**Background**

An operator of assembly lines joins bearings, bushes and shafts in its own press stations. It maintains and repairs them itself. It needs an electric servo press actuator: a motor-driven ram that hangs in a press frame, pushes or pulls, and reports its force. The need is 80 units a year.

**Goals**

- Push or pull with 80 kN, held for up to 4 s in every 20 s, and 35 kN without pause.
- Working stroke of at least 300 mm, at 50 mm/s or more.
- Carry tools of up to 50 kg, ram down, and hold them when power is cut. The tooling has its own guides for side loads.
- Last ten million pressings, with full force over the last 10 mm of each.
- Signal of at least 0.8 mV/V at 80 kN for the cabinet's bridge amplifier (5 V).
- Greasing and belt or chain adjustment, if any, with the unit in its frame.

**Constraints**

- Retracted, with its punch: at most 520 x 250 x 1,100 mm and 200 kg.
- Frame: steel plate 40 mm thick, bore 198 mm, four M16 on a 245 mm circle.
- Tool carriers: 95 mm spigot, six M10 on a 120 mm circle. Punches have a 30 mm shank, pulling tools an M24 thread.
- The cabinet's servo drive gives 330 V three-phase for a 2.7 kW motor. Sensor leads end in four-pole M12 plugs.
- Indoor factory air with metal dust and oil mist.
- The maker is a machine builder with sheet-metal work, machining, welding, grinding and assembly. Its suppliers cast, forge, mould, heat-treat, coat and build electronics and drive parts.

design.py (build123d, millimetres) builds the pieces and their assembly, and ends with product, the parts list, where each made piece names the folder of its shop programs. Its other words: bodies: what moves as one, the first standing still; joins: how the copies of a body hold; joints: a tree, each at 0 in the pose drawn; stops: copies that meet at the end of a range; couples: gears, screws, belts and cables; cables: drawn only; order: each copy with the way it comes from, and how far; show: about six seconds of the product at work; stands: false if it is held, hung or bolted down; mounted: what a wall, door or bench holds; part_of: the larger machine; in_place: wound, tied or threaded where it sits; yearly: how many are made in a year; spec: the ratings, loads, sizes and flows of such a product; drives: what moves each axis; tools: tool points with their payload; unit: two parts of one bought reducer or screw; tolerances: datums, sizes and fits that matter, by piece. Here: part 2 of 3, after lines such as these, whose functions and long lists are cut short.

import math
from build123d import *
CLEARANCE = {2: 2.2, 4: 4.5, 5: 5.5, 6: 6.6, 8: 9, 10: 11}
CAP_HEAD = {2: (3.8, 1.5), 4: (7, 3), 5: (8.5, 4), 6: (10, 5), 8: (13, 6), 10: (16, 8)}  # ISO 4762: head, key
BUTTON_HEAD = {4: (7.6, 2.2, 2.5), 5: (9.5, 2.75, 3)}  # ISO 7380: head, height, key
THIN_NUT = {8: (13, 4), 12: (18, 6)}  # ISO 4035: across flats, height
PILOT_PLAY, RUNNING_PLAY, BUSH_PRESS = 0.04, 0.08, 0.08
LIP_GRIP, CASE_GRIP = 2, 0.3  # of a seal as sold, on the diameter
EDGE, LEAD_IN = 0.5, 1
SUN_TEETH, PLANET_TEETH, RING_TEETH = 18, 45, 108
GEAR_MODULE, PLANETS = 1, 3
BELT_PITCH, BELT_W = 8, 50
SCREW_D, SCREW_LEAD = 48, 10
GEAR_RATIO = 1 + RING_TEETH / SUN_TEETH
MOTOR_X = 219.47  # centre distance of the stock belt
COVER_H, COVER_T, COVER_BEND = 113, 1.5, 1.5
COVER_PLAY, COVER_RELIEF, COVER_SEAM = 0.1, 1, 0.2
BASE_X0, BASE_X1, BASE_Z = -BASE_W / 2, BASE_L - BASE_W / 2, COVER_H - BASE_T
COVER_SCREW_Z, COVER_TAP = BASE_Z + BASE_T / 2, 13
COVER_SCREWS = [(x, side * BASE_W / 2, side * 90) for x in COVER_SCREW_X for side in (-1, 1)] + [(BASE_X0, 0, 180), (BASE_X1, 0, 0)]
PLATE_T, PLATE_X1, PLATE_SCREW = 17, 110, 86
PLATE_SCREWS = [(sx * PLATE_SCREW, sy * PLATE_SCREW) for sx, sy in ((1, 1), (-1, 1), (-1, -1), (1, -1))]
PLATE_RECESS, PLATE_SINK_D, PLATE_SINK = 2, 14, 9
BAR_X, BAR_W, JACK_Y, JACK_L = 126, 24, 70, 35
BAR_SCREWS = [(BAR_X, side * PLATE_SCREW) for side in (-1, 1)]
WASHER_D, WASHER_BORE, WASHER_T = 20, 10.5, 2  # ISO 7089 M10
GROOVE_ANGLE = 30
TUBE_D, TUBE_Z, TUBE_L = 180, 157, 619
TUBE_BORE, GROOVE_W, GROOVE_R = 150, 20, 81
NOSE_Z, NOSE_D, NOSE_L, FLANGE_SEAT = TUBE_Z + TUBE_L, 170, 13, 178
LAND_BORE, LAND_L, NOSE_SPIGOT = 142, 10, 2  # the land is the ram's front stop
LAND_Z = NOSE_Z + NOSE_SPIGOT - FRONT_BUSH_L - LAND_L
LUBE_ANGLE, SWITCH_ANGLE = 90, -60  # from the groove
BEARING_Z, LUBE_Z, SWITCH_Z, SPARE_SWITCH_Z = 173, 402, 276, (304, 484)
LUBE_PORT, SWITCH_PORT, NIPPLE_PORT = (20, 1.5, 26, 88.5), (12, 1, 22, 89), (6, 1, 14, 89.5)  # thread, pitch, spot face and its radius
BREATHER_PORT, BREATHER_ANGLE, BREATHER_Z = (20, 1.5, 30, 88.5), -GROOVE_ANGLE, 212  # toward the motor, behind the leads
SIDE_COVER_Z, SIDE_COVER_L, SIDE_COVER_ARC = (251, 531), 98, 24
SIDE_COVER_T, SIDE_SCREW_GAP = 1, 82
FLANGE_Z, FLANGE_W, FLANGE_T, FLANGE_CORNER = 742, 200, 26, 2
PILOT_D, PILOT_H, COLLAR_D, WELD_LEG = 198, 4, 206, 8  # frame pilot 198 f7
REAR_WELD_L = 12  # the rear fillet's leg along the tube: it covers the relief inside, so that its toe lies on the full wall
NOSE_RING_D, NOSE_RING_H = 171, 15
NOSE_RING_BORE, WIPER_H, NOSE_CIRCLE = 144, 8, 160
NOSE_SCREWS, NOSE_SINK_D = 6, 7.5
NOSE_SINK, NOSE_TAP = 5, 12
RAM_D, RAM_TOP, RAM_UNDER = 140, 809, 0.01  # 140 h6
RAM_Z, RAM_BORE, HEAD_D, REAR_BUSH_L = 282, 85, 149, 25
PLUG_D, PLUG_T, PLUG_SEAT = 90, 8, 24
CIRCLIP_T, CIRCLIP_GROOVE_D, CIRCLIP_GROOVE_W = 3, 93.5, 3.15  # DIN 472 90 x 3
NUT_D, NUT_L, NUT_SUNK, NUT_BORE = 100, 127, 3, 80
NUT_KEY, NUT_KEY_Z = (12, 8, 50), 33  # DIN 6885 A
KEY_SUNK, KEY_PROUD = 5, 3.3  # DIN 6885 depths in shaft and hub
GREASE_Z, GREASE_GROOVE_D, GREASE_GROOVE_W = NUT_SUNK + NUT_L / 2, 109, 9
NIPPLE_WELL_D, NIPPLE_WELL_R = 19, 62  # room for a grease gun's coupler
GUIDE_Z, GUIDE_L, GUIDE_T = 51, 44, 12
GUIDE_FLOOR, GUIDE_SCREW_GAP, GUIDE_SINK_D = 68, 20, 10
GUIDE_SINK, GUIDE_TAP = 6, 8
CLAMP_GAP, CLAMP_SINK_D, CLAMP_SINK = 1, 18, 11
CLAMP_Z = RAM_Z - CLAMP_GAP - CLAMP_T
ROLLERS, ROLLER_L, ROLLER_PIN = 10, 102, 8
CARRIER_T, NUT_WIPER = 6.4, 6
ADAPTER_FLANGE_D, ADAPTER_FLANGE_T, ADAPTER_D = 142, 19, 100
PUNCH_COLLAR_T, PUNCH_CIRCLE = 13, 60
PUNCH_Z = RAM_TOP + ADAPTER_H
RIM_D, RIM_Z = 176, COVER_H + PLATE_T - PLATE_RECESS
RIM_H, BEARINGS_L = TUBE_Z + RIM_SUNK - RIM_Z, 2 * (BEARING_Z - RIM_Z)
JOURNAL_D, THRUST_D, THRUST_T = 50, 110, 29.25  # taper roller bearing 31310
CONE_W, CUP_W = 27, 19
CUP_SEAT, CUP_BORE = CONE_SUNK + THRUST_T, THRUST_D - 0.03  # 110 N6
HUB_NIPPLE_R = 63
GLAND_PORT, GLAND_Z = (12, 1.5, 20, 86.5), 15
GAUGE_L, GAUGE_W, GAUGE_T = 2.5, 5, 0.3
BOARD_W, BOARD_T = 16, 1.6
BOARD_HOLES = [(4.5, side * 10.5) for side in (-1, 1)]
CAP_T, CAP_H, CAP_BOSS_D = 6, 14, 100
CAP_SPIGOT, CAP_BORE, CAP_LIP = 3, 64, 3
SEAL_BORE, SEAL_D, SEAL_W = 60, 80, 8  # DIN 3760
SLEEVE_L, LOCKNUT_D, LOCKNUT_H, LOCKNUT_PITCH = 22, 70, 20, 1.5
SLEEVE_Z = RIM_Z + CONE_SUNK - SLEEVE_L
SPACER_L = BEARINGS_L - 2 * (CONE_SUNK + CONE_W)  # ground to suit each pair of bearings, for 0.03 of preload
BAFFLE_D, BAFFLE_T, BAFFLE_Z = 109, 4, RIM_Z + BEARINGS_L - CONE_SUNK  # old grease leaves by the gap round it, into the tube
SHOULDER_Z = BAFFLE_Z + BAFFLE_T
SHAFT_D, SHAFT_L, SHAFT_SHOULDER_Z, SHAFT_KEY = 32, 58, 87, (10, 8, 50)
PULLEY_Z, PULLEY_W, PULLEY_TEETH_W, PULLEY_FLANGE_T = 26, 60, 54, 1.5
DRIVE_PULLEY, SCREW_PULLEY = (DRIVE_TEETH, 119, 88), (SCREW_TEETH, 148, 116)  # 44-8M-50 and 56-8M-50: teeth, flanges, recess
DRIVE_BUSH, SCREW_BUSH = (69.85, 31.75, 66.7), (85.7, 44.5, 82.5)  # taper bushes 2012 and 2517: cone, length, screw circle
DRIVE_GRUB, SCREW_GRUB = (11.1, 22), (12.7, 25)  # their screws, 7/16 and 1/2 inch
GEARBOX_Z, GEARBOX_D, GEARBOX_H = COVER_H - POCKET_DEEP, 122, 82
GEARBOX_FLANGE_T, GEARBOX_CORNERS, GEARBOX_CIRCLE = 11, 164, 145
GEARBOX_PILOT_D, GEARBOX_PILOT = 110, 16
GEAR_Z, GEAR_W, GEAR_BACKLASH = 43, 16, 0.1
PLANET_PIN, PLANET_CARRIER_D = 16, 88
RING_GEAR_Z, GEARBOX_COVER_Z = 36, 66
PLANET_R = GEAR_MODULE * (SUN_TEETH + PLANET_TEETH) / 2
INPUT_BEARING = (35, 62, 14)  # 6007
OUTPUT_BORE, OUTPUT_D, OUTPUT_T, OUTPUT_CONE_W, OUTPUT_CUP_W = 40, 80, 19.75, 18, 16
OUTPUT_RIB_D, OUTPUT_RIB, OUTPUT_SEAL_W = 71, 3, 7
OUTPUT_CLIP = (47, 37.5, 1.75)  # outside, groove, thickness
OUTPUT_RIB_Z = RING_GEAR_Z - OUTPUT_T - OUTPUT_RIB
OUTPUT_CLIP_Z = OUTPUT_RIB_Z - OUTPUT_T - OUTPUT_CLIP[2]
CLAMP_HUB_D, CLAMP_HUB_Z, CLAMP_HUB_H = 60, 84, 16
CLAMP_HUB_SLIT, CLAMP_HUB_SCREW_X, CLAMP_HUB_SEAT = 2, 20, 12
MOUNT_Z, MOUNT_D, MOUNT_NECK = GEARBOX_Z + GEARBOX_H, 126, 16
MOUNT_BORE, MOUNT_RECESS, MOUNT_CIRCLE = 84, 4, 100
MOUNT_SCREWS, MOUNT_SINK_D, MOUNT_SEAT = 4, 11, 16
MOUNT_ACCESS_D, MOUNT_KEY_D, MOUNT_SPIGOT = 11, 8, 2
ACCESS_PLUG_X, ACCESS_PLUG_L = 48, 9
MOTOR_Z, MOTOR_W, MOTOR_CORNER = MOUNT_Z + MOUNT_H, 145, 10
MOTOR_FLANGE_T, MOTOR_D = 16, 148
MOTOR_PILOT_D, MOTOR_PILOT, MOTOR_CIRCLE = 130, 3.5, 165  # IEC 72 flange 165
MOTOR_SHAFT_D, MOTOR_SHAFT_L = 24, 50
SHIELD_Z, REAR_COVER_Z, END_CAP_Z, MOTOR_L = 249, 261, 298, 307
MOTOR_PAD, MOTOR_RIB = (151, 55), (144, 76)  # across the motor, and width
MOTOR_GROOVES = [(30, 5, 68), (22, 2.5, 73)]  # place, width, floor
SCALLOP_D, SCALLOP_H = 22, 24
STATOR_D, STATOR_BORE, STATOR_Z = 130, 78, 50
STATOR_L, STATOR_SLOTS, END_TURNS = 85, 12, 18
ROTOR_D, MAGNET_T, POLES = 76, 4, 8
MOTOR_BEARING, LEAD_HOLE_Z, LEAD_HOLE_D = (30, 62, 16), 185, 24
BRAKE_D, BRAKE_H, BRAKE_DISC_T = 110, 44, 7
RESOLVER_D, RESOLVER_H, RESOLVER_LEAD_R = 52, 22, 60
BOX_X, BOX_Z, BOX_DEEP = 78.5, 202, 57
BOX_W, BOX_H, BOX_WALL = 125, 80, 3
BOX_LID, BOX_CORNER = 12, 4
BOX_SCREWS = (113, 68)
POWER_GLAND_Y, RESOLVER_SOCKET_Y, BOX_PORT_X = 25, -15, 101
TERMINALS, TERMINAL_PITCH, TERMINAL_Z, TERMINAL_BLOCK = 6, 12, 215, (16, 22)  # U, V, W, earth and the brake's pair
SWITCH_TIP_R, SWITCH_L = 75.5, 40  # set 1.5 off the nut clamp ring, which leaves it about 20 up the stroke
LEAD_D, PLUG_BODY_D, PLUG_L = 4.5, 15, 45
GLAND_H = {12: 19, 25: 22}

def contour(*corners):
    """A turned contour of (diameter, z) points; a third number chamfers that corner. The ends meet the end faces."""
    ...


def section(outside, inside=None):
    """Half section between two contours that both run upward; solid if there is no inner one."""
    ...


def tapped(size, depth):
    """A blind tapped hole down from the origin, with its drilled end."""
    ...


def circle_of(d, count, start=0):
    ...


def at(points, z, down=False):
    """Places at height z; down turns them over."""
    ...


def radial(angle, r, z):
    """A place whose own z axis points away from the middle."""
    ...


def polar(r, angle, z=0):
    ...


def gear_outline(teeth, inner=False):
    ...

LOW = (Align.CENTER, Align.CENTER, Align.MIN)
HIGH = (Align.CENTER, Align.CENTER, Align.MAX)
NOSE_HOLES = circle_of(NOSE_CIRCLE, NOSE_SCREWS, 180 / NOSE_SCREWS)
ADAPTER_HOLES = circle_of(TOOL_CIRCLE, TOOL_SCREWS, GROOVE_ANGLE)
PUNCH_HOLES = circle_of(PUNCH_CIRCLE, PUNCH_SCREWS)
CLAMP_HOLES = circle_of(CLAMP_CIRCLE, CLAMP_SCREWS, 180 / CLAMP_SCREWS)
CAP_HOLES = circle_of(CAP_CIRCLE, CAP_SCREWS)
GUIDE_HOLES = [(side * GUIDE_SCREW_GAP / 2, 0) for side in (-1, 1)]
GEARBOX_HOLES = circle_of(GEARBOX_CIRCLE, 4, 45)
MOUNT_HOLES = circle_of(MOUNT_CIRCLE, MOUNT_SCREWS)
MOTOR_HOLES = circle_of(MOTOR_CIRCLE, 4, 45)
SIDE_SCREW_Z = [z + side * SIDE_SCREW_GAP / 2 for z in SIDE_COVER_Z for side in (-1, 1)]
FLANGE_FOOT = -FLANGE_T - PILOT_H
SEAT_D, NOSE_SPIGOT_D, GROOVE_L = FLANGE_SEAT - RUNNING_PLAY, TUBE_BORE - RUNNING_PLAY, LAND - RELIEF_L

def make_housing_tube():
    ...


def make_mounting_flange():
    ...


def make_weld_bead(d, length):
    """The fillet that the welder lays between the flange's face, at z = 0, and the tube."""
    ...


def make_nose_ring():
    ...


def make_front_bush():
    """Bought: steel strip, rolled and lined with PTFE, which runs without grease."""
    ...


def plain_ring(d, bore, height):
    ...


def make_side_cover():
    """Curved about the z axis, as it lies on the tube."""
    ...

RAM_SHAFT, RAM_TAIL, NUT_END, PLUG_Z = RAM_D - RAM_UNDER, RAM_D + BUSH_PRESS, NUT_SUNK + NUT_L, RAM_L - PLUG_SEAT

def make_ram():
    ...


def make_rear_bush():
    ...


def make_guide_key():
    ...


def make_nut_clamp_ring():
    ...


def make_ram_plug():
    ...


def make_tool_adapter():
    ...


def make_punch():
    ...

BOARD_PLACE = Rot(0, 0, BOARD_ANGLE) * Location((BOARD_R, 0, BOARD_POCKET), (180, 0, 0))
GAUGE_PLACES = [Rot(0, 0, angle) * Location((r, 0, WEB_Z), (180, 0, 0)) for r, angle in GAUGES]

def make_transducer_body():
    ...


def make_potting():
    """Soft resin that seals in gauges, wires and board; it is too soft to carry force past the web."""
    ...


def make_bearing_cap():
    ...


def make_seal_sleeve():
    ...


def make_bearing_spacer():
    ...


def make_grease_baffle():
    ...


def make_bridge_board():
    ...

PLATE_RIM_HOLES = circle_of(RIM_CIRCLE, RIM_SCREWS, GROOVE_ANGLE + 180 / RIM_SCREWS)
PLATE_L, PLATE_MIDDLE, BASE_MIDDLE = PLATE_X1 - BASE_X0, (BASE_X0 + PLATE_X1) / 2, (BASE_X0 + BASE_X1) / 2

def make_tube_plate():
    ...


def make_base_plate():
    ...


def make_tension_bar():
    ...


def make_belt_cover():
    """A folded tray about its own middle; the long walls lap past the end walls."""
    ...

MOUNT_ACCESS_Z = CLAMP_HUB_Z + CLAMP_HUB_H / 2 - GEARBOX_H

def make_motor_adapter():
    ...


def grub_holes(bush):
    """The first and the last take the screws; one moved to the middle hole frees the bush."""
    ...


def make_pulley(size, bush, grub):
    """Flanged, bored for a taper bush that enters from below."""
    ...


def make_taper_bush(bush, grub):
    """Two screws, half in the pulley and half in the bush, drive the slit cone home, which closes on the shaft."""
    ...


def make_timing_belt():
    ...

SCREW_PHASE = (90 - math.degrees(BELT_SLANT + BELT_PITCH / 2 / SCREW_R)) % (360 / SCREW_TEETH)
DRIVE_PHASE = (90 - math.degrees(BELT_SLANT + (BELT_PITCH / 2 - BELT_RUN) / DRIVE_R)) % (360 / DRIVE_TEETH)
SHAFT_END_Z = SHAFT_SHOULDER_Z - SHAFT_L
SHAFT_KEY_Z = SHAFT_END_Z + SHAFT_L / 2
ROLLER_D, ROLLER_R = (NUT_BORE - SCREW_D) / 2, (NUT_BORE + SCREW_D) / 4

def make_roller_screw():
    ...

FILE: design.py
def make_roller_nut():
    """With its two ring gears and end wipers."""
    inside = [(NUT_BORE + 4, 0), (NUT_BORE + 4, 1), (SCREW_D + 0.4, 1), (SCREW_D + 0.4, NUT_WIPER), (NUT_BORE, NUT_WIPER)]
    with BuildPart() as nut:
        revolve(section(contour((NUT_D - 0.02, 0, LEAD_IN), (NUT_D - 0.02, NUT_L, LEAD_IN)), inside + [(d, NUT_L - z) for d, z in inside[::-1]]), Axis.Z)
        with BuildSketch(Plane(radial(0, NUT_D / 2 - KEY_SUNK, NUT_KEY_Z - NUT_SUNK))):
            SlotOverall(NUT_KEY[2], NUT_KEY[0])
        extrude(amount=NUT_KEY[1], mode=Mode.SUBTRACT)
        with Locations(radial(LUBE_ANGLE, 0, NUT_L / 2)):
            Cylinder(2.5, NUT_D, align=LOW, mode=Mode.SUBTRACT)
    return nut.part


def make_planet_roller():
    """About its middle; threaded between two geared ends."""
    d, pitch = ROLLER_D - 0.1, SCREW_LEAD / 5
    half = [(d - 1.6 * (k % 2), k * pitch / 2) for k in range(int(0.75 * ROLLER_L / pitch) + 1)]
    half += [(d - 1, half[-1][1]), (d - 1, ROLLER_L / 2), (ROLLER_PIN, ROLLER_L / 2), (ROLLER_PIN, ROLLER_L / 2 + CARRIER_T)]
    with BuildPart() as roller:
        revolve(section([(d, -z) for d, z in half[:0:-1]] + half), Axis.Z)
    return roller.part


def make_roller_carrier():
    with BuildPart() as disc:
        add(plain_ring(NUT_BORE - 0.1, SCREW_D + 2, CARRIER_T))
        with PolarLocations(ROLLER_R, ROLLERS):
            Hole(ROLLER_PIN / 2)
    return disc.part


# ================================================================ bought: bearings, seals, locknut
CUP_ANGLE, ROLLER_TAPER, CUP_MOUTH, THRUST_ROLLERS, THRUST_ROLLER = 28.8, 3.9, 78.6, 16, (83, 102)  # the rollers lie between these distances from the apex
APEX_Z = -CUP_MOUTH / 2 / math.tan(math.radians(CUP_ANGLE))


def on_cone(angle, z, apex=APEX_Z):
    return (2 * (z - apex) * math.tan(math.radians(angle)), z)


def make_thrust_bearing_cup():
    with BuildPart() as cup:
        revolve(section(contour((THRUST_D, 0, 2), (THRUST_D, CUP_W, EDGE)), [(d + 0.08, z) for d, z in (on_cone(CUP_ANGLE, 0), on_cone(CUP_ANGLE, CUP_W))]), Axis.Z)
    return cup.part


def make_thrust_bearing_cone():
    """Inner ring, rollers and cage, from the back of the cup."""
    near, far = THRUST_ROLLER
    lean, front, rib = CUP_ANGLE - ROLLER_TAPER, THRUST_T - CONE_W, THRUST_T - 5
    race = lean - ROLLER_TAPER + 0.1
    cage = [on_cone(lean + 1, z) for z in (1, rib - 1)]
    with BuildPart() as cone:
        revolve(section([on_cone(race, front), on_cone(race, rib), (CUP_MOUTH + 3, rib), (CUP_MOUTH + 3, THRUST_T)],
                        contour((JOURNAL_D, front, -EDGE), (JOURNAL_D, THRUST_T, -2))), Axis.Z)
        with Locations([Rot(0, 0, 360 * k / THRUST_ROLLERS) * Pos(0, 0, APEX_Z) * Rot(0, lean, 0) * Pos(0, 0, near) for k in range(THRUST_ROLLERS)]):
            Cone(near * math.tan(math.radians(ROLLER_TAPER)), far * math.tan(math.radians(ROLLER_TAPER)), far - near, align=LOW)
        revolve(section([(d + 2.4, z) for d, z in cage], cage), Axis.Z)
    return cone.part


def make_ball_bearing_ring(size, outer):
    """One ring of a deep groove bearing; the outer one carries the balls."""
    bore, d, width = size
    middle, ball = (bore + d) / 4, 0.15 * (d - bore)
    with BuildPart() as ring:
        add(plain_ring(d, 2 * middle + 1.2 * ball, width) if outer else plain_ring(2 * middle - 1.2 * ball, bore, width))
        with Locations((0, 0, width / 2)):
            if outer:
                with PolarLocations(middle, 9):
                    Sphere(ball)
            else:
                Torus(middle, ball + 0.05, mode=Mode.SUBTRACT)
    return ring.part


def make_shaft_seal(shaft=SEAL_BORE, seat=SEAL_D, w=SEAL_W):
    """At its free size; the air side lies on z = 0."""
    r, h = (shaft - LIP_GRIP) / 2, (seat + CASE_GRIP - shaft + LIP_GRIP) / 2
    case = [(0.93, 0), (1, 0.1), (1, 0.9), (0.93, 1), (0.76, 1), (0.72, 0.95), (0.72, 0.28)]
    lip = [(0.3, 0.28), (0.25, 0.42), (0.3, 0.56), (0.36, 0.8), (0.3, 0.95), (0.23, 0.95), (0, 0.72), (0.2, 0.28), (0.22, 0)]
    with BuildPart() as seal:
        with BuildSketch(Plane.XZ):
            Polygon(*[(r + a * h, b * w) for a, b in case], *[(r + a * w, b * w) for a, b in lip], align=None)
        revolve(axis=Axis.Z)
    return seal.part


def make_wiper():
    """At its free size."""
    case, lip = TUBE_BORE + CASE_GRIP, RAM_D - LIP_GRIP / 2
    with BuildPart() as wiper:
        revolve(section(contour((case, 0), (case, WIPER_H, LEAD_IN), (RAM_D + 3.4, WIPER_H), (RAM_D + 1, WIPER_H + 4.5)),
                        [(RAM_D + 3, 0), (RAM_D + 2, WIPER_H - 2), (lip, WIPER_H + 3.5), (lip, WIPER_H + 4.5)]), Axis.Z)
    return wiper.part


def make_locknut():
    with BuildPart() as nut:
        revolve(section(contour((LOCKNUT_D, 0, LEAD_IN), (LOCKNUT_D, LOCKNUT_H - 2), (LOCKNUT_D - 6, LOCKNUT_H)), [(JOURNAL_D, 0), (JOURNAL_D, LOCKNUT_H)]), Axis.Z)
        with PolarLocations(LOCKNUT_D / 2, 4):  # slots for the hook spanner
            Box(5, 6, LOCKNUT_H, align=LOW, mode=Mode.SUBTRACT)
    return nut.part


def make_circlip():
    outer, wide, lug, gap, hole = CIRCLIP_GROOVE_D / 2, 7.6, 8.6, 12, 3.5
    with BuildPart() as clip:
        with BuildSketch():
            Circle(outer)
            with Locations((0, -0.2 * wide)):
                Circle(outer - 0.8 * wide, mode=Mode.SUBTRACT)
            with Locations((0, -outer)):
                Rectangle(gap + 5 * hole, lug + 2, align=(Align.CENTER, Align.MIN))
                Rectangle(gap, 4 * lug, mode=Mode.SUBTRACT)
            Circle(outer, mode=Mode.INTERSECT)
            with Locations([(side * (gap / 2 + 1.2 * hole), lug - outer - hole / 2) for side in (-1, 1)]):
                Circle(hole / 2, mode=Mode.SUBTRACT)
        extrude(amount=CIRCLIP_T)
    return clip.part


# ================================================================ bought: planetary gearbox
OUTPUT_ANGLE, OUTPUT_LEAN, OUTPUT_APEX_Z = 13.86, 12, -131  # the cup's raceway, the rollers' axes, and where they meet
OUTPUT_ROLLERS, OUTPUT_ROLLER = 17, (138.5, 150.5)  # the rollers lie between these distances from the apex


def make_output_bearing_cup():
    race = [(d + 0.08, z) for d, z in (on_cone(OUTPUT_ANGLE, z, OUTPUT_APEX_Z) for z in (0, OUTPUT_CUP_W))]
    with BuildPart() as cup:
        revolve(section(contour((OUTPUT_D, 0, LEAD_IN), (OUTPUT_D, OUTPUT_CUP_W, EDGE)), race), Axis.Z)
    return cup.part


def make_output_bearing_cone():
    """Inner ring, rollers and cage, from the back of the cup."""
    near, far = OUTPUT_ROLLER
    taper, front, rib = OUTPUT_ANGLE - OUTPUT_LEAN, OUTPUT_T - OUTPUT_CONE_W, OUTPUT_T - 3
    race, cage = ([on_cone(angle, z, OUTPUT_APEX_Z) for z in (front, rib)] for angle in (OUTPUT_LEAN - taper + 0.05, OUTPUT_LEAN + 0.5))
    with BuildPart() as cone:
        revolve(section([*race, (race[1][0] + 5, rib), (race[1][0] + 5, OUTPUT_T)], contour((OUTPUT_BORE, front, -EDGE), (OUTPUT_BORE, OUTPUT_T, -LEAD_IN))), Axis.Z)
        with Locations([Rot(0, 0, 360 * k / OUTPUT_ROLLERS) * Pos(0, 0, OUTPUT_APEX_Z) * Rot(0, OUTPUT_LEAN, 0) * Pos(0, 0, near) for k in range(OUTPUT_ROLLERS)]):
            Cone(near * math.tan(math.radians(taper)), far * math.tan(math.radians(taper)), far - near, align=LOW)
        revolve(section([(d + 2, z) for d, z in cage], cage), Axis.Z)
    return cone.part


def make_output_circlip():
    """Chosen in its thickness to preload the two bearings."""
    d, _, thick = OUTPUT_CLIP
    with BuildPart() as clip:
        add(plain_ring(*OUTPUT_CLIP))
        Box(3 * thick, d, thick, align=(Align.CENTER, Align.MIN, Align.MIN), mode=Mode.SUBTRACT)
    return clip.part


def make_gearbox_housing():
    with BuildPart() as housing:
        revolve(section(contour((GEARBOX_PILOT_D - PILOT_PLAY, -GEARBOX_PILOT, LEAD_IN), (GEARBOX_PILOT_D - PILOT_PLAY, 0), (GEARBOX_D, 0),
                                (GEARBOX_D, RING_GEAR_Z, EDGE))), Axis.Z)
        with BuildSketch():
            Rectangle(GEARBOX_D + 1, GEARBOX_D + 1)
            Circle(GEARBOX_CORNERS / 2, mode=Mode.INTERSECT)
            with Locations(GEARBOX_HOLES):
                Circle(CLEARANCE[8] / 2, mode=Mode.SUBTRACT)
        extrude(amount=GEARBOX_FLANGE_T)
        with Locations((0, 0, RING_GEAR_Z)):
            CounterBoreHole(OUTPUT_RIB_D / 2, OUTPUT_D / 2, OUTPUT_T)
        with Locations((0, 0, OUTPUT_RIB_Z)):
            Cylinder(OUTPUT_D / 2, GEARBOX_H, align=HIGH, mode=Mode.SUBTRACT)
    return housing.part


def make_gearbox_ring_gear():
    with BuildPart() as ring:
        revolve(section(contour((GEARBOX_D, RING_GEAR_Z, EDGE), (GEARBOX_D, GEARBOX_COVER_Z, EDGE))), Axis.Z)
        extrude(gear_outline(RING_TEETH, inner=True), GEARBOX_H, dir=(0, 0, 1), mode=Mode.SUBTRACT)
    return ring.part


def make_gearbox_cover():
    top = GEARBOX_H + MOUNT_SPIGOT
    with BuildPart() as cover:
        revolve(section(contour((GEARBOX_D, GEARBOX_COVER_Z, EDGE), (GEARBOX_D, GEARBOX_H, EDGE), (MOUNT_BORE - PILOT_PLAY, GEARBOX_H),
                                (MOUNT_BORE - PILOT_PLAY, top, EDGE)),
                        [(INPUT_BEARING[1] - 6, GEARBOX_COVER_Z), (INPUT_BEARING[1] - 6, GEARBOX_COVER_Z + 2), (INPUT_BEARING[1], GEARBOX_COVER_Z + 2),
                         (INPUT_BEARING[1], GEARBOX_H), (INPUT_BEARING[1] + 4, GEARBOX_H), (INPUT_BEARING[1] + 4, top)]), Axis.Z)
        with Locations(at(MOUNT_HOLES, GEARBOX_H)):
            add(tapped(6, 11), mode=Mode.SUBTRACT)
    return cover.part


def make_planet_carrier():
    """With the output shaft."""
    end, shoulder = SHAFT_END_Z - GEARBOX_Z, SHAFT_SHOULDER_Z - GEARBOX_Z
    with BuildPart() as carrier:
        revolve(section(contour((SHAFT_D - 0.02, end, LEAD_IN), (SHAFT_D - 0.02, shoulder), (OUTPUT_BORE, shoulder, 2 * LEAD_IN), (OUTPUT_BORE, RING_GEAR_Z),
                                (OUTPUT_BORE + 10, RING_GEAR_Z), (OUTPUT_BORE + 10, RING_GEAR_Z + 1), (PLANET_CARRIER_D, RING_GEAR_Z + 1),
                                (PLANET_CARRIER_D, GEAR_Z - 0.2))), Axis.Z)
        with Locations((0, 0, OUTPUT_CLIP_Z)):
            add(plain_ring(*OUTPUT_CLIP), mode=Mode.SUBTRACT)
        with BuildSketch(Plane.XY.offset(GEAR_Z - 0.2)):
            with PolarLocations(PLANET_R, PLANETS):
                Circle((PLANET_PIN - PILOT_PLAY) / 2)
            with PolarLocations(PLANET_R + 4, PLANETS, 180 / PLANETS):
                Circle(7)
        extrude(amount=GEAR_W + 0.4)
        with Locations((0, 0, GEAR_Z + GEAR_W + 0.2)):
            add(plain_ring(PLANET_CARRIER_D, 26, 5))
        with BuildSketch(Plane(radial(0, SHAFT_D / 2 - KEY_SUNK, SHAFT_KEY_Z - GEARBOX_Z))):
            SlotOverall(SHAFT_KEY[2], SHAFT_KEY[0])
        extrude(amount=SHAFT_KEY[1], mode=Mode.SUBTRACT)
    return carrier.part


def make_planet_gear():
    with BuildPart() as planet:
        extrude(gear_outline(PLANET_TEETH), GEAR_W, dir=(0, 0, 1))
        Hole(PLANET_PIN / 2)
    return planet.part


CLAMP_SCREW_PLACE = Pos(0, CLAMP_HUB_SCREW_X) * radial(0, CLAMP_HUB_SEAT, CLAMP_HUB_Z + CLAMP_HUB_H / 2)


def make_sun_gear():
    """With its slit hub, which one screw clamps on the motor shaft."""
    neck, top, floor = GEAR_Z + GEAR_W, CLAMP_HUB_Z + CLAMP_HUB_H, MOTOR_Z - MOTOR_SHAFT_L - GEARBOX_Z - 1
    with BuildPart() as sun:
        extrude(Pos(0, 0, GEAR_Z) * gear_outline(SUN_TEETH), GEAR_W, dir=(0, 0, 1))
        revolve(section(contour((15, neck), (15, GEARBOX_COVER_Z - 1), (INPUT_BEARING[0], GEARBOX_COVER_Z - 1), (INPUT_BEARING[0], GEARBOX_H), (42, GEARBOX_H),
                                (42, CLAMP_HUB_Z), (CLAMP_HUB_D, CLAMP_HUB_Z), (CLAMP_HUB_D, top, EDGE))), Axis.Z)
        revolve(section(contour((MOTOR_SHAFT_D, floor), (MOTOR_SHAFT_D, top, -EDGE))), Axis.Z, mode=Mode.SUBTRACT)
        with Locations((0, 0, GEARBOX_H)):
            Box(CLAMP_HUB_SLIT, CLAMP_HUB_D, top, align=(Align.CENTER, Align.MIN, Align.MIN), mode=Mode.SUBTRACT)
        with Locations(CLAMP_SCREW_PLACE):
            Cylinder(MOUNT_SINK_D / 2, CLAMP_HUB_D, align=LOW, mode=Mode.SUBTRACT)
            Cylinder(CLEARANCE[6] / 2, CLAMP_HUB_SEAT, align=HIGH, mode=Mode.SUBTRACT)
            Cylinder(6 / 2, CLAMP_HUB_D, align=HIGH, mode=Mode.SUBTRACT)
    return sun.part


# ================================================================ bought: servo motor
FRONT_BEARING_Z, REAR_BEARING_Z = 2, SHIELD_Z + 2
BRAKE_Z, BRAKE_DISC_Z = SHIELD_Z - BRAKE_H, SHIELD_Z - 6 - BRAKE_DISC_T
RESOLVER_Z, WINDING_R = REAR_BEARING_Z + MOTOR_BEARING[2] + 3, (STATOR_D + STATOR_BORE) / 4 - 2


def motor_outline(grooved=True):
    with BuildSketch() as outline:
        Circle(MOTOR_D / 2)
        for turn in (0, 90):
            Rectangle(*MOTOR_PAD, rotation=turn)
            Rectangle(*MOTOR_RIB, rotation=turn)
        for place, width, floor in MOTOR_GROOVES if grooved else ():
            with Locations([Rot(0, 0, 90 * k) * Pos(floor, side * place) for k in range(4) for side in (-1, 1)]):
                Rectangle(MOTOR_D / 4, width, align=(Align.MIN, Align.CENTER), mode=Mode.SUBTRACT)
    return outline.sketch


def make_motor_flange():
    top = FRONT_BEARING_Z + MOTOR_BEARING[2]
    with BuildPart() as flange:
        with BuildSketch():
            RectangleRounded(MOTOR_W, MOTOR_W, MOTOR_CORNER)
        extrude(amount=MOTOR_FLANGE_T)
        chamfer(flange.edges().group_by(Axis.Z)[0] + flange.edges().group_by(Axis.Z)[-1], LEAD_IN)
        revolve(section(contour((MOTOR_PILOT_D - PILOT_PLAY, -MOTOR_PILOT, EDGE), (MOTOR_PILOT_D - PILOT_PLAY, 0), (STATOR_D, 0), (STATOR_D, top + 2))), Axis.Z)
        with Locations((0, 0, top + 2)):
            CounterBoreHole(MOTOR_BEARING[0] / 2 + EDGE, MOTOR_BEARING[1] / 2, MOTOR_BEARING[2] + 2)
        with Locations(MOTOR_HOLES):
            Hole(CLEARANCE[10] / 2)
    return flange.part


def make_motor_housing():
    with BuildPart() as housing:
        extrude(Plane.XY.offset(MOTOR_FLANGE_T) * motor_outline(), SHIELD_Z - MOTOR_FLANGE_T)
        Hole(STATOR_D / 2)
        with Locations(at(MOTOR_HOLES, MOTOR_FLANGE_T)):
            Cylinder(SCALLOP_D / 2, SCALLOP_H, align=LOW, mode=Mode.SUBTRACT)
        with Locations((MOTOR_PAD[0] / 2 - 8, 0, BOX_Z)):  # seat of the terminal box
            Box(BOX_X - MOTOR_PAD[0] / 2 + 8, MOTOR_RIB[1] + 4, BOX_H + 4, align=(Align.MIN, Align.CENTER, Align.CENTER))
        with Locations(radial(0, 0, LEAD_HOLE_Z)):
            Cylinder(LEAD_HOLE_D / 2, MOTOR_D, align=LOW, mode=Mode.SUBTRACT)
    return housing.part


def make_motor_end_shield():
    with BuildPart() as shield:
        extrude(Plane.XY.offset(SHIELD_Z) * motor_outline(grooved=False), REAR_COVER_Z - SHIELD_Z)
        chamfer(shield.faces().sort_by(Axis.Z)[-1].edges() + shield.faces().sort_by(Axis.Z)[0].edges(), EDGE)
        with Locations((0, 0, REAR_COVER_Z)):
            Cylinder(MOTOR_BEARING[1] / 2 + 8, RESOLVER_Z - REAR_COVER_Z, align=LOW)
        with Locations((0, 0, REAR_BEARING_Z + MOTOR_BEARING[2])):
            Cylinder(MOTOR_BEARING[1] / 2, RESOLVER_Z - SHIELD_Z, align=HIGH, mode=Mode.SUBTRACT)
        with Locations((0, 0, SHIELD_Z)):
            Hole(MOTOR_BEARING[0] / 2 + 6)
            with Locations((RESOLVER_LEAD_R, 0)):
                Hole(4)
    return shield.part


def make_motor_rear_cover():
    with BuildPart() as cover:
        extrude(Plane.XY.offset(REAR_COVER_Z) * motor_outline(), END_CAP_Z - REAR_COVER_Z)
        with Locations((0, 0, END_CAP_Z)):
            Hole(STATOR_D / 2 + 1)
    return cover.part


def make_motor_end_cap():
    with BuildPart() as cap:
        with Locations((0, 0, END_CAP_Z)):
            Cylinder(MOTOR_D / 2, MOTOR_L - END_CAP_Z, align=LOW)
            Cylinder(STATOR_D / 2 + 1, MOTOR_L - END_CAP_Z - 3, align=LOW, mode=Mode.SUBTRACT)
        fillet(cap.edges().sort_by(Axis.Z)[-1], 2)
    return cap.part


def stator_slots():
    with BuildSketch() as slots:
        with PolarLocations(0, STATOR_SLOTS):
            Polygon((STATOR_BORE / 2 + 2, -6), (STATOR_D / 2 - 9, -10), (STATOR_D / 2 - 9, 10), (STATOR_BORE / 2 + 2, 6), align=None)
    return Plane.XY.offset(STATOR_Z) * slots.sketch


def make_motor_stator():
    with BuildPart() as stator:
        with Locations((0, 0, STATOR_Z)):
            add(plain_ring(STATOR_D, STATOR_BORE, STATOR_L))
        extrude(stator_slots(), STATOR_L, dir=(0, 0, 1), mode=Mode.SUBTRACT)
    return stator.part


def make_motor_winding():
    with BuildPart() as winding:
        with BuildSketch(Plane.XZ):
            with Locations([(WINDING_R, z) for z in (STATOR_Z - END_TURNS / 2, STATOR_Z + STATOR_L + END_TURNS / 2)]):
                RectangleRounded((STATOR_D - STATOR_BORE) / 2 - 6, END_TURNS, 4)
        revolve(axis=Axis.Z)
        extrude(Pos(0, 0, -END_TURNS / 2) * stator_slots(), STATOR_L + END_TURNS, dir=(0, 0, 1))
    return winding.part


def make_motor_rotor():
    d, core = MOTOR_BEARING[0], ROTOR_D - 2 * MAGNET_T
    front, rear = FRONT_BEARING_Z + MOTOR_BEARING[2], REAR_BEARING_Z + MOTOR_BEARING[2]
    with BuildPart() as rotor:
        revolve(section(contour((MOTOR_SHAFT_D, -MOTOR_SHAFT_L, LEAD_IN), (MOTOR_SHAFT_D, 0), (d, 0), (d, front), (d + 6, front), (d + 6, STATOR_Z),
                                (core, STATOR_Z),
                                (core, STATOR_Z + STATOR_L), (d + 6, STATOR_Z + STATOR_L), (d + 6, REAR_BEARING_Z), (d, REAR_BEARING_Z), (d, rear), (16, rear),
                                (16, RESOLVER_Z + RESOLVER_H, EDGE))), Axis.Z)
    return rotor.part


def make_rotor_magnet():
    with BuildPart() as magnet:
        with BuildSketch(Plane.XZ):
            with Locations((ROTOR_D / 2, STATOR_Z)):
                Rectangle(MAGNET_T, STATOR_L, align=(Align.MAX, Align.MIN))
        revolve(axis=Axis.Z, revolution_arc=0.85 * 360 / POLES)
    return magnet.part


def make_brake_body():
    """Coil body, armature and counter plate of the spring-applied brake."""
    bore = MOTOR_BEARING[0] + 20
    with BuildPart() as body:
        with Locations((0, 0, BRAKE_Z)):
            add(plain_ring(BRAKE_D, bore, BRAKE_H))
        with Locations((0, 0, BRAKE_DISC_Z - 0.1)):
            Cylinder(BRAKE_D / 2, BRAKE_DISC_T + 0.2, align=LOW, mode=Mode.SUBTRACT)
            with PolarLocations(BRAKE_D / 2 - 6, 3, 60):
                Cylinder(4.5, BRAKE_DISC_T + 0.2, align=LOW)
    return body.part


def make_brake_disc():
    with BuildPart() as disc:
        with Locations((0, 0, BRAKE_DISC_Z)):
            Cylinder(BRAKE_D / 2 - 12, BRAKE_DISC_T, align=LOW)
            Cylinder(MOTOR_BEARING[0] / 2 + 9, 3 * BRAKE_DISC_T)
            Hole(MOTOR_BEARING[0] / 2 + 3)
    return disc.part


def make_resolver_stator():
    return plain_ring(RESOLVER_D, 33, RESOLVER_H)


def make_resolver_rotor():
    return plain_ring(32, 16, RESOLVER_H)


BOX_FLOOR_Z = BOX_Z - BOX_H / 2


def box_shell(depth):
    """Lies on the y-z plane, open toward +x, with a post in each corner."""
    with BuildPart() as shell:
        with BuildSketch(Plane.YZ):
            RectangleRounded(BOX_W, BOX_H, BOX_CORNER)
        extrude(amount=depth)
        with BuildSketch(Plane.YZ.offset(BOX_WALL)):
            Rectangle(BOX_W - 2 * BOX_WALL, BOX_H - 2 * BOX_WALL)
            with GridLocations(*BOX_SCREWS, 2, 2):
                RectangleRounded(11, 11, 3, mode=Mode.SUBTRACT)
        extrude(amount=depth, mode=Mode.SUBTRACT)
    return shell.part


LID_SCREWS = [Pos(0, sy * BOX_SCREWS[0] / 2, sz * BOX_SCREWS[1] / 2) * Rot(0, 90, 0) for sy in (-1, 1) for sz in (-1, 1)]


def make_terminal_box():
    with BuildPart() as box:
        with Locations((BOX_X, 0, BOX_Z)):
            add(box_shell(BOX_DEEP - BOX_LID))
        with Locations([Pos(BOX_X + BOX_DEEP - BOX_LID, 0, BOX_Z) * place for place in LID_SCREWS]):
            add(tapped(4, 14), mode=Mode.SUBTRACT)
        with Locations(radial(0, BOX_X, LEAD_HOLE_Z)):
            Cylinder(LEAD_HOLE_D / 2, BOX_WALL, align=LOW, mode=Mode.SUBTRACT)
        for y, d in ((POWER_GLAND_Y, 25), (RESOLVER_SOCKET_Y, 12)):
            with Locations((BOX_PORT_X, y, BOX_FLOOR_Z)):
                Cylinder(d / 2, BOX_WALL, align=LOW, mode=Mode.SUBTRACT)
    return box.part


def make_terminal_box_lid():
    with BuildPart() as lid:
        add(box_shell(BOX_LID), rotation=(0, 0, 180))
        fillet(lid.faces().sort_by(Axis.X)[-1].edges(), 1.5)
        with Locations(LID_SCREWS):
            CounterBoreHole(CLEARANCE[4] / 2, NOSE_SINK_D / 2, 4)
    return lid.part


TERMINAL_Y = [(k - (TERMINALS - 1) / 2) * TERMINAL_PITCH for k in range(TERMINALS)]


def make_terminal_strip():
    deep, high = TERMINAL_BLOCK
    with BuildPart() as strip:
        Box(deep, TERMINALS * TERMINAL_PITCH, high, align=(Align.MIN, Align.CENTER, Align.CENTER))
        with Locations([(deep / 2, y, 0) for y in TERMINAL_Y]):
            Hole(2)
        with Locations([Pos(deep, y, side * high / 4) * Rot(0, 90, 0) for y in TERMINAL_Y for side in (-1, 1)]):
            Hole(2.5, deep / 4)
    return strip.part


# ================================================================ bought: fittings and fasteners
def hexagon(across, z=0):
    return Face(Wire.make_polygon([polar(across / math.sqrt(3), 60 * k, z) for k in range(6)]))


def make_cap_screw(size, length):
    head, key = CAP_HEAD[size]
    with BuildPart() as screw:
        revolve(section(contour((size, -length, min(0.6, 0.12 * size)), (size, 0), (head, 0), (head, size, 0.09 * size))), Axis.Z)
        extrude(hexagon(key, size), 0.55 * size, dir=(0, 0, -1), mode=Mode.SUBTRACT)
    return screw.part


def make_button_screw(size, length):
    head, high, key = BUTTON_HEAD[size]
    with BuildPart() as screw:
        with BuildSketch(Plane.XZ):
            with BuildLine():
                Polyline((0.3 * head, high), (0, high), (0, -length), (0.38 * size, -length), (size / 2, 0.12 * size - length), (size / 2, 0),
                         (head / 2, 0), (head / 2, 0.15 * high))
                RadiusArc((head / 2, 0.15 * high), (0.3 * head, high), -0.6 * head)
            make_face()
        revolve(axis=Axis.Z)
        extrude(hexagon(key, high), 0.6 * high, dir=(0, 0, -1), mode=Mode.SUBTRACT)
    return screw.part


def make_set_screw(size, length):
    with BuildPart() as screw:
        revolve(section(contour((size, -length, 0.15 * size), (size, 0, 0.1 * size))), Axis.Z)
        extrude(hexagon(size / 2), 0.55 * size, dir=(0, 0, -1), mode=Mode.SUBTRACT)
    return screw.part


def make_washer():
    return plain_ring(WASHER_D, WASHER_BORE, WASHER_T)


def make_parallel_key(size):
    with BuildPart() as key:
        with BuildSketch():
            SlotOverall(size[2], size[0])
        extrude(amount=size[1])
        chamfer(key.edges().group_by(Axis.Z)[0] + key.edges().group_by(Axis.Z)[-1], EDGE)
    return key.part


GREASE_NIPPLE_D = 6  # thread, major diameter
GREASE_NIPPLE_DEEP = 5.5  # length of the thread
GREASE_NIPPLE_AF = 7  # hexagon, across flats
GREASE_NIPPLE_BODY = 3  # height of the hexagon
GREASE_NIPPLE_ANGLE = 0  # the head's lean from the thread's axis
GREASE_NIPPLE_Z = 3  # height at which the head's axis leaves the thread's
GREASE_NIPPLE_OUT = 0  # along the head's axis to its foot
GREASE_NIPPLE_HEAD = 6.5  # diameter of the head's bead, which the coupler grips


def make_grease_nipple_nipple():
    lean = math.radians(GREASE_NIPPLE_ANGLE)
    along = (math.sin(lean), 0, math.cos(lean))
    with BuildPart() as nipple:
        Cylinder(GREASE_NIPPLE_D / 2, GREASE_NIPPLE_DEEP, align=(Align.CENTER, Align.CENTER, Align.MAX))
        chamfer(nipple.edges().group_by(Axis.Z)[0], 0.6)
        with BuildSketch():
            RegularPolygon(GREASE_NIPPLE_AF / 2, 6, major_radius=False, rotation=30)  # a flat faces +x
        extrude(amount=GREASE_NIPPLE_BODY)
        with BuildSketch(Plane(origin=(0, 0, GREASE_NIPPLE_Z), x_dir=(along[2], 0, -along[0]), z_dir=(0, -1, 0))):  # half the head
            f = GREASE_NIPPLE_OUT
            Polygon((0, 0), (3, 0), (3, f), (2.45, f + 1.4), (2.45, f + 2.8), (GREASE_NIPPLE_HEAD / 2, f + 3.8), (GREASE_NIPPLE_HEAD / 2, f + 4.9), (1.6, f + 7.5), (0, f + 7.5), align=None)
        revolve(axis=Axis((0, 0, GREASE_NIPPLE_Z), along))
        with Locations(Plane(origin=(0, 0, GREASE_NIPPLE_Z), x_dir=(along[2], 0, -along[0]), z_dir=along).offset(GREASE_NIPPLE_OUT + 7.5)):
            Cylinder(1, 1, mode=Mode.SUBTRACT)
            with Locations((0, 0, -0.9)):
                Sphere(0.9)  # the ball that closes it
        with Locations((0, 0, -GREASE_NIPPLE_DEEP)):
            Cylinder(1.25, GREASE_NIPPLE_DEEP + GREASE_NIPPLE_Z, align=(Align.CENTER, Align.CENTER, Align.MIN), mode=Mode.SUBTRACT)
    return nipple.part


PLUG_THREAD = 9


def make_blanking_plug(thread, head, high):
    with BuildPart() as plug:
        revolve(section(contour((thread, -PLUG_THREAD, LEAD_IN), (thread, 0), (head, 0), (head, high))), Axis.Z)
        fillet(plug.edges().sort_by(Axis.Z)[-1], high / 2)
        with Locations((0, 0, high)):
            Box(2, 0.6 * head, high, mode=Mode.SUBTRACT)
    return plug.part


def make_breather():
    """A hexagon with a sintered disc in its face."""
    size, across, high, disc, bore = BREATHER_PORT[0], 24, 7, 19, 14
    with BuildPart() as breather:
        revolve(section(contour((size, -PLUG_THREAD, LEAD_IN), (size, 0))), Axis.Z)
        extrude(hexagon(across), high, dir=(0, 0, 1))
        with Locations((0, 0, high)):
            Hole(disc / 2, LEAD_IN)
        with Locations((0, 0, high / 2)):
            Cylinder(bore / 2, high + PLUG_THREAD, align=HIGH, mode=Mode.SUBTRACT)
    return breather.part


GLAND_THREAD = 6


def make_cable_gland(thread, across, bore):
    high = GLAND_H[thread]
    with BuildPart() as gland:
        revolve(section(contour((thread, -GLAND_THREAD, 0.7), (thread, 0.3 * high), (0.95 * across, 0.3 * high), (0.95 * across, 0.8 * high),
                                (0.7 * across, high))), Axis.Z)
        for low in (0, 0.3 * high):
            extrude(hexagon(across, low), 0.24 * high, dir=(0, 0, 1))
        Hole(bore / 2)
    return gland.part


def make_resolver_socket():
    """M12, eight poles."""
    with BuildPart() as socket:
        revolve(section(contour((12, -GLAND_THREAD, EDGE), (12, 12, EDGE))), Axis.Z)
        extrude(hexagon(17), 3, dir=(0, 0, 1))
        with Locations((0, 0, 12)):
            Hole(4.5, 7)
            with PolarLocations(2.75, 8):
                Cylinder(0.4, 8, align=HIGH)
    return socket.part


def make_reference_switch():
    """From its sensing face."""
    with BuildPart() as switch:
        revolve(section(contour((SWITCH_PORT[0], 0, EDGE), (SWITCH_PORT[0], SWITCH_L - 6), (9, SWITCH_L - 6), (7, SWITCH_L))), Axis.Z)
    return switch.part


def make_thin_nut(size):
    across, high = THIN_NUT[size]
    with BuildPart() as nut:
        extrude(hexagon(across), high, dir=(0, 0, 1))
        Hole(size / 2)
    return nut.part


def make_access_plug():
    """Ribbed, with a stem to pull it by; from its closed end."""
    core, rib = MOUNT_ACCESS_D - 1, MOUNT_ACCESS_D + CASE_GRIP
    ribs = [point for z in range(0, ACCESS_PLUG_L, 3) for point in ((core, z), (rib, z + 2), (core, z + 2))]
    with BuildPart() as plug:
        revolve(section([*ribs, (core, ACCESS_PLUG_L)], [(0, 0), (0, ACCESS_PLUG_L), (3, ACCESS_PLUG_L), (3, 1.5), (core - 2, 1.5), (core - 2, ACCESS_PLUG_L)]), Axis.Z)
    return plug.part


def make_lead_plug(coding):
    """M12 plug to IEC 61076-2-101, from the end where the lead enters: coding A has a key, coding B a keyway, so neither goes into the other's socket."""
    with BuildPart() as plug:
        revolve(section(contour((7, 0), (PLUG_BODY_D - 3, 12), (PLUG_BODY_D, 14), (PLUG_BODY_D, PLUG_L - 8, EDGE), (12, PLUG_L - 8), (12, PLUG_L, EDGE))), Axis.Z)
        with Locations((0, 0, PLUG_L)):
            Hole(4.4, 8)
            with PolarLocations(2.75, 4, 45):
                Cylinder(0.5, 9, align=HIGH)
            with Locations((4.4, 0, 0)):
                if coding == "A":
                    Box(1, 0.8, 9, align=HIGH)
                else:
                    Box(1.4, 1.4, 8, align=HIGH, mode=Mode.SUBTRACT)
    return plug.part


CABLE_TIE_BUNDLE = 9.2  # diameter of the bundle that it is drawn round
CABLE_TIE_W = 3.6  # strap width
CABLE_TIE_T = 1.2  # strap thickness
CABLE_TIE_HEAD_L = 6.5  # head length, along the strap
CABLE_TIE_HEAD_W = 6.2  # width over all, across the head
CABLE_TIE_HEAD_H = 4.6  # head height, outward from the bundle


def make_cable_tie():
    r = CABLE_TIE_BUNDLE / 2
    with BuildPart() as tie:
        with Locations((-r - CABLE_TIE_T / 2, 0, -r - CABLE_TIE_HEAD_H / 2)):
            Box(CABLE_TIE_HEAD_L, CABLE_TIE_HEAD_W, CABLE_TIE_HEAD_H)
            fillet(tie.edges().filter_by(Axis.Z), CABLE_TIE_HEAD_L / 5)
            fillet(tie.faces().sort_by(Axis.Z)[0].edges(), CABLE_TIE_T / 3)
            Box(CABLE_TIE_T * 2, CABLE_TIE_W + 0.6, CABLE_TIE_HEAD_H, mode=Mode.SUBTRACT)  # the slot for the tail
            Box(CABLE_TIE_T, CABLE_TIE_W, CABLE_TIE_HEAD_H)  # the tail, cut flush
        with BuildSketch(Plane.XZ):  # the strap leaves the head sideways and comes back down into it
            Circle(r + CABLE_TIE_T)
            with Locations((-(r + CABLE_TIE_T) / 2, -(r + CABLE_TIE_T) / 2)):
                Rectangle(r + CABLE_TIE_T, r + CABLE_TIE_T)
            Circle(r, mode=Mode.SUBTRACT)
            with Locations((-r / 2, -r / 2)):
                Rectangle(r, r, mode=Mode.SUBTRACT)
        extrude(amount=CABLE_TIE_W / 2, both=True)
    return tie.part


def make_strain_gauge():
    with BuildPart() as gauge:
        Box(GAUGE_L, GAUGE_W, GAUGE_T, align=LOW)
    return gauge.part


# ================================================================ places
ON_TUBE = Rot(0, 0, GROOVE_ANGLE)
ON_RAM, ON_RIM = ON_TUBE * Pos(0, 0, RAM_Z), ON_TUBE * Pos(0, 0, RIM_Z)
ON_SCREW = Rot(0, 0, SCREW_PHASE)
ON_OUTPUT = Pos(MOTOR_X, 0, 0) * Rot(0, 0, DRIVE_PHASE)
ON_GEARBOX, ON_MOTOR = Pos(MOTOR_X, 0, GEARBOX_Z), Pos(MOTOR_X, 0, MOTOR_Z)
OVER = Rot(180, 0, 0)
BEARING_ENDS = (ON_RIM * OVER, ON_RIM * Pos(0, 0, BEARINGS_L))  # lower and upper, each with z pointing out
OUTPUT_SEATS = (ON_GEARBOX * Pos(0, 0, OUTPUT_RIB_Z) * OVER, ON_GEARBOX * Pos(0, 0, OUTPUT_RIB_Z + OUTPUT_RIB))

NUT_MIDDLE = ON_RAM * Pos(0, 0, GREASE_Z)
PLANET_CENTRES = circle_of(2 * PLANET_R, PLANETS)
LID_PLACE = ON_MOTOR * Pos(BOX_X + BOX_DEEP, 0, BOX_Z)

if __name__ == "__main__":
    m10, m8_long, m8, m6 = (make_cap_screw(*size) for size in ((10, 35), (8, 50), (8, 25), (6, 25)))
    jack_screw, jack_nut = make_cap_screw(8, JACK_L), make_thin_nut(8)
    m5, m5_long, m4, m2 = (make_cap_screw(*size) for size in ((5, 12), (5, 25), (4, 20), (2, 6)))
    button_m5, button_m4 = make_button_screw(5, 12), make_button_screw(4, 8)
    cup, cone = make_thrust_bearing_cup(), make_thrust_bearing_cone()
    guide_key, roller, roller_carrier, gauge = make_guide_key(), make_planet_roller(), make_roller_carrier(), make_strain_gauge()
    shaft_key, screw_grub, drive_grub = make_parallel_key(SHAFT_KEY), make_set_screw(*SCREW_GRUB), make_set_screw(*DRIVE_GRUB)
    planet, magnet = make_planet_gear(), make_rotor_magnet()
    output_outer, output_inner = make_output_bearing_cup(), make_output_bearing_cone()
    motor_outer, motor_inner = (make_ball_bearing_ring(MOTOR_BEARING, outer) for outer in (True, False))
    nipple, washer, side_cover, tie = make_grease_nipple_nipple(), make_washer(), make_side_cover(), make_cable_tie()
    lube_plug, switch_plug = make_blanking_plug(LUBE_PORT[0], 25, 7), make_blanking_plug(SWITCH_PORT[0], 19, 6)
    assembly = Compound(children=[
        ON_TUBE * Pos(0, 0, TUBE_Z) * make_housing_tube(),  # Housing tube-1
        Pos(0, 0, FLANGE_Z) * make_mounting_flange(),  # Mounting flange-1
        Pos(0, 0, FLANGE_Z + PILOT_H) * make_weld_bead(SEAT_D, WELD_LEG),  # Front weld bead-1
        Pos(0, 0, FLANGE_Z + FLANGE_FOOT) * OVER * make_weld_bead(TUBE_D, REAR_WELD_L),  # Rear weld bead-1
        Pos(0, 0, LAND_Z + LAND_L) * make_front_bush(),  # Front bush-1
        ON_TUBE * Pos(0, 0, NOSE_Z) * make_nose_ring(),  # Nose ring-1
        Pos(0, 0, NOSE_Z + NOSE_SPIGOT) * make_wiper(),  # Wiper-1
        *[ON_TUBE * place * m4 for place in at(NOSE_HOLES, NOSE_Z + NOSE_RING_H - NOSE_SINK)],  # Nose screw
        *[ON_TUBE * Pos(0, 0, z) * side_cover for z in SIDE_COVER_Z],  # Side cover
        *[ON_TUBE * radial(0, TUBE_D / 2 + SIDE_COVER_T, z) * button_m4 for z in SIDE_SCREW_Z],  # Side cover screw
        *[ON_TUBE * radial(angle, NIPPLE_PORT[3], LUBE_Z) * nipple for angle in (0, 180)],  # Grease nipple
        ON_RAM * radial(LUBE_ANGLE, NIPPLE_WELL_R, GREASE_Z) * nipple,  # Grease nipple-3
        ON_RIM * radial(LUBE_ANGLE, HUB_NIPPLE_R, BEARINGS_L / 2) * nipple,  # Grease nipple-4
        *[ON_TUBE * radial(LUBE_ANGLE, LUBE_PORT[3], z) * lube_plug for z in (BEARING_Z, LUBE_Z)],  # Lube port plug
        *[ON_TUBE * radial(SWITCH_ANGLE, SWITCH_PORT[3], z) * switch_plug for z in SPARE_SWITCH_Z],  # Switch port plug
        ON_TUBE * radial(BREATHER_ANGLE, BREATHER_PORT[3], BREATHER_Z) * make_breather(),  # Breather-1
        ON_TUBE * radial(SWITCH_ANGLE, SWITCH_TIP_R, SWITCH_Z) * make_reference_switch(),  # Reference switch-1
        ON_TUBE * radial(SWITCH_ANGLE, SWITCH_PORT[3], SWITCH_Z) * make_thin_nut(SWITCH_PORT[0]),  # Switch nut-1

        ON_RAM * make_ram(),  # Ram-1
        ON_RAM * make_rear_bush(),  # Rear bush-1
        *[ON_RAM * radial(angle, GUIDE_FLOOR, GUIDE_Z) * guide_key for angle in (0, 180)],  # Guide key
        *[ON_RAM * radial(angle, GUIDE_FLOOR, GUIDE_Z) * place * m5 for angle in (0, 180) for place in at(GUIDE_HOLES, GUIDE_T - GUIDE_SINK)],  # Guide key screw, thread lock
        ON_RAM * Pos(0, 0, NUT_SUNK) * make_roller_nut(),  # Roller nut-1
        ON_RAM * radial(0, NUT_D / 2 - KEY_SUNK, NUT_KEY_Z) * make_parallel_key(NUT_KEY),  # Nut key-1
        *[NUT_MIDDLE * place * roller for place in at(circle_of(2 * ROLLER_R, ROLLERS), 0)],  # Planet roller
        *[NUT_MIDDLE * turn * Pos(0, 0, ROLLER_L / 2) * roller_carrier for turn in (OVER, Pos())],  # Roller carrier
        ON_TUBE * Pos(0, 0, CLAMP_Z) * make_nut_clamp_ring(),  # Nut clamp ring-1
        *[ON_TUBE * place * m10 for place in at(CLAMP_HOLES, CLAMP_Z + CLAMP_SINK, down=True)],  # Nut clamp screw, thread lock
        ON_RAM * Pos(0, 0, PLUG_Z) * make_ram_plug(),  # Ram plug-1
        ON_RAM * Pos(0, 0, PLUG_Z + PLUG_T) * make_circlip(),  # Circlip-1
        Pos(0, 0, RAM_TOP) * make_tool_adapter(),  # Tool adapter-1
        *[place * m10 for place in at(ADAPTER_HOLES, RAM_TOP + ADAPTER_FLANGE_T)],  # Adapter screw
        Pos(0, 0, PUNCH_Z) * make_punch(),  # Punch-1
        *[place * m5_long for place in at(PUNCH_HOLES, PUNCH_Z + PUNCH_COLLAR_T)],  # Punch screw

        ON_SCREW * Pos(0, 0, SHOULDER_Z) * make_roller_screw(),  # Roller screw-1
        ON_RIM * make_transducer_body(),  # Transducer body-1
        *[end * Pos(0, 0, -CUP_SEAT) * cup for end in BEARING_ENDS],  # Thrust bearing cup
        *[end * Pos(0, 0, -CUP_SEAT) * cone for end in BEARING_ENDS],  # Thrust bearing cone
        Pos(0, 0, BAFFLE_Z) * make_grease_baffle(),  # Grease baffle-1
        Pos(0, 0, BEARING_Z - SPACER_L / 2) * make_bearing_spacer(),  # Bearing spacer-1
        BEARING_ENDS[0] * make_bearing_cap(),  # Bearing cap-1
        BEARING_ENDS[0] * Pos(0, 0, CAP_H - CAP_LIP) * OVER * make_shaft_seal(),  # Shaft seal-1
        *[BEARING_ENDS[0] * place * m5 for place in at(CAP_HOLES, CAP_T)],  # Bearing cap screw, thread lock
        Pos(0, 0, SLEEVE_Z) * make_seal_sleeve(),  # Seal sleeve-1
        Pos(0, 0, SLEEVE_Z - LOCKNUT_H) * make_locknut(),  # Locknut-1
        *[ON_RIM * place * gauge for place in GAUGE_PLACES],  # Strain gauge
        ON_RIM * BOARD_PLACE * make_bridge_board(),  # Bridge board-1
        *[ON_RIM * BOARD_PLACE * place * m2 for place in at(BOARD_HOLES, BOARD_T)],  # Board screw
        ON_RIM * radial(0, GLAND_PORT[3], GLAND_Z) * make_cable_gland(12, 14, LEAD_D),  # Transducer gland-1
        ON_RIM * make_potting(),  # Potting-1

        Pos(0, 0, COVER_H) * make_tube_plate(),  # Tube plate-1
        *[place * m8_long for place in at(PLATE_RIM_HOLES, COVER_H + PLATE_SINK, down=True)],  # Rim screw
        Pos(0, 0, BASE_Z) * make_base_plate(),  # Base plate-1
        *[place * washer for place in at(PLATE_SCREWS, COVER_H + PLATE_T)],  # Plate washer
        *[place * m10 for place in at(PLATE_SCREWS, COVER_H + PLATE_T + WASHER_T) + at(BAR_SCREWS, COVER_H + PLATE_T)],  # Plate screw
        Pos(BAR_X, 0, COVER_H) * make_tension_bar(),  # Tension bar-1
        *[Pos(0, side * JACK_Y) * radial(0, PLATE_X1 + JACK_L, COVER_H + PLATE_T / 2) * jack_screw for side in (-1, 1)],  # Jack screw
        *[Pos(0, side * JACK_Y) * radial(0, BAR_X + BAR_W / 2, COVER_H + PLATE_T / 2) * Rot(0, 0, 90) * jack_nut for side in (-1, 1)],  # Jack nut
        Pos(BASE_MIDDLE, 0, 0) * make_belt_cover(),  # Belt cover-1
        *[Pos(x, y) * radial(angle, COVER_PLAY + COVER_T, COVER_SCREW_Z) * button_m5 for x, y, angle in COVER_SCREWS],  # Cover screw

        ON_SCREW * Pos(0, 0, PULLEY_Z) * make_pulley(SCREW_PULLEY, SCREW_BUSH, SCREW_GRUB),  # Screw pulley-1
        ON_SCREW * Pos(0, 0, PULLEY_Z) * make_taper_bush(SCREW_BUSH, SCREW_GRUB),  # Screw taper bush-1
        *[ON_SCREW * place * screw_grub for place in at(grub_holes(SCREW_BUSH)[::2], PULLEY_Z, down=True)],  # Screw bush grub
        ON_OUTPUT * Pos(0, 0, PULLEY_Z) * make_pulley(DRIVE_PULLEY, DRIVE_BUSH, DRIVE_GRUB),  # Drive pulley-1
        ON_OUTPUT * Pos(0, 0, PULLEY_Z) * make_taper_bush(DRIVE_BUSH, DRIVE_GRUB),  # Drive taper bush-1
        *[ON_OUTPUT * place * drive_grub for place in at(grub_holes(DRIVE_BUSH)[::2], PULLEY_Z, down=True)],  # Drive bush grub
        *[shaft * radial(0, SHAFT_D / 2 - KEY_SUNK, SHAFT_KEY_Z) * shaft_key for shaft in (ON_SCREW, ON_OUTPUT)],  # Shaft key
        Pos(0, 0, PULLEY_Z + (PULLEY_W - BELT_W) / 2) * make_timing_belt(),  # Timing belt-1

        ON_GEARBOX * make_gearbox_housing(),  # Gearbox housing-1
        ON_GEARBOX * Rot(0, 0, DRIVE_PHASE * GEAR_RATIO / (GEAR_RATIO - 1)) * make_gearbox_ring_gear(),  # Ring gear-1
        ON_GEARBOX * make_gearbox_cover(),  # Gearbox cover-1
        ON_GEARBOX * Rot(0, 0, DRIVE_PHASE) * make_planet_carrier(),  # Planet carrier-1
        *[ON_GEARBOX * Rot(0, 0, DRIVE_PHASE) * place * Rot(0, 0, DRIVE_PHASE * SUN_TEETH / PLANET_TEETH) * planet for place in at(PLANET_CENTRES, GEAR_Z)],  # Planet gear
        ON_GEARBOX * make_sun_gear(),  # Sun gear-1
        *[seat * output_outer for seat in OUTPUT_SEATS],  # Output bearing outer ring
        *[seat * output_inner for seat in OUTPUT_SEATS],  # Output bearing inner ring
        ON_GEARBOX * Pos(0, 0, OUTPUT_CLIP_Z) * make_output_circlip(),  # Output circlip-1
        ON_GEARBOX * Pos(0, 0, GEARBOX_H - INPUT_BEARING[2]) * make_ball_bearing_ring(INPUT_BEARING, True),  # Input bearing outer ring-1
        ON_GEARBOX * Pos(0, 0, GEARBOX_H - INPUT_BEARING[2]) * make_ball_bearing_ring(INPUT_BEARING, False),  # Input bearing inner ring-1
        ON_GEARBOX * Pos(0, 0, -GEARBOX_PILOT) * make_shaft_seal(OUTPUT_BORE, OUTPUT_D, OUTPUT_SEAL_W),  # Gearbox seal-1
        *[ON_GEARBOX * place * m8 for place in at(GEARBOX_HOLES, GEARBOX_FLANGE_T)],  # Gearbox screw
        ON_GEARBOX * CLAMP_SCREW_PLACE * m6,  # Hub clamp screw-1
        Pos(MOTOR_X, 0, MOUNT_Z) * make_motor_adapter(),  # Motor adapter-1
        *[Pos(MOTOR_X, 0, MOUNT_Z) * place * m6 for place in at(MOUNT_HOLES, MOUNT_SEAT)],  # Motor adapter screw
        Pos(MOTOR_X, CLAMP_HUB_SCREW_X, MOUNT_Z) * radial(0, ACCESS_PLUG_X, MOUNT_ACCESS_Z) * make_access_plug(),  # Access plug-1

        ON_MOTOR * make_motor_flange(),  # Motor flange-1
        ON_MOTOR * make_motor_housing(),  # Motor housing-1
        ON_MOTOR * make_motor_end_shield(),  # Motor end shield-1
        ON_MOTOR * make_motor_rear_cover(),  # Motor rear cover-1
        ON_MOTOR * make_motor_end_cap(),  # Motor end cap-1
        ON_MOTOR * make_motor_stator(),  # Motor stator-1
        ON_MOTOR * make_motor_winding(),  # Motor winding-1
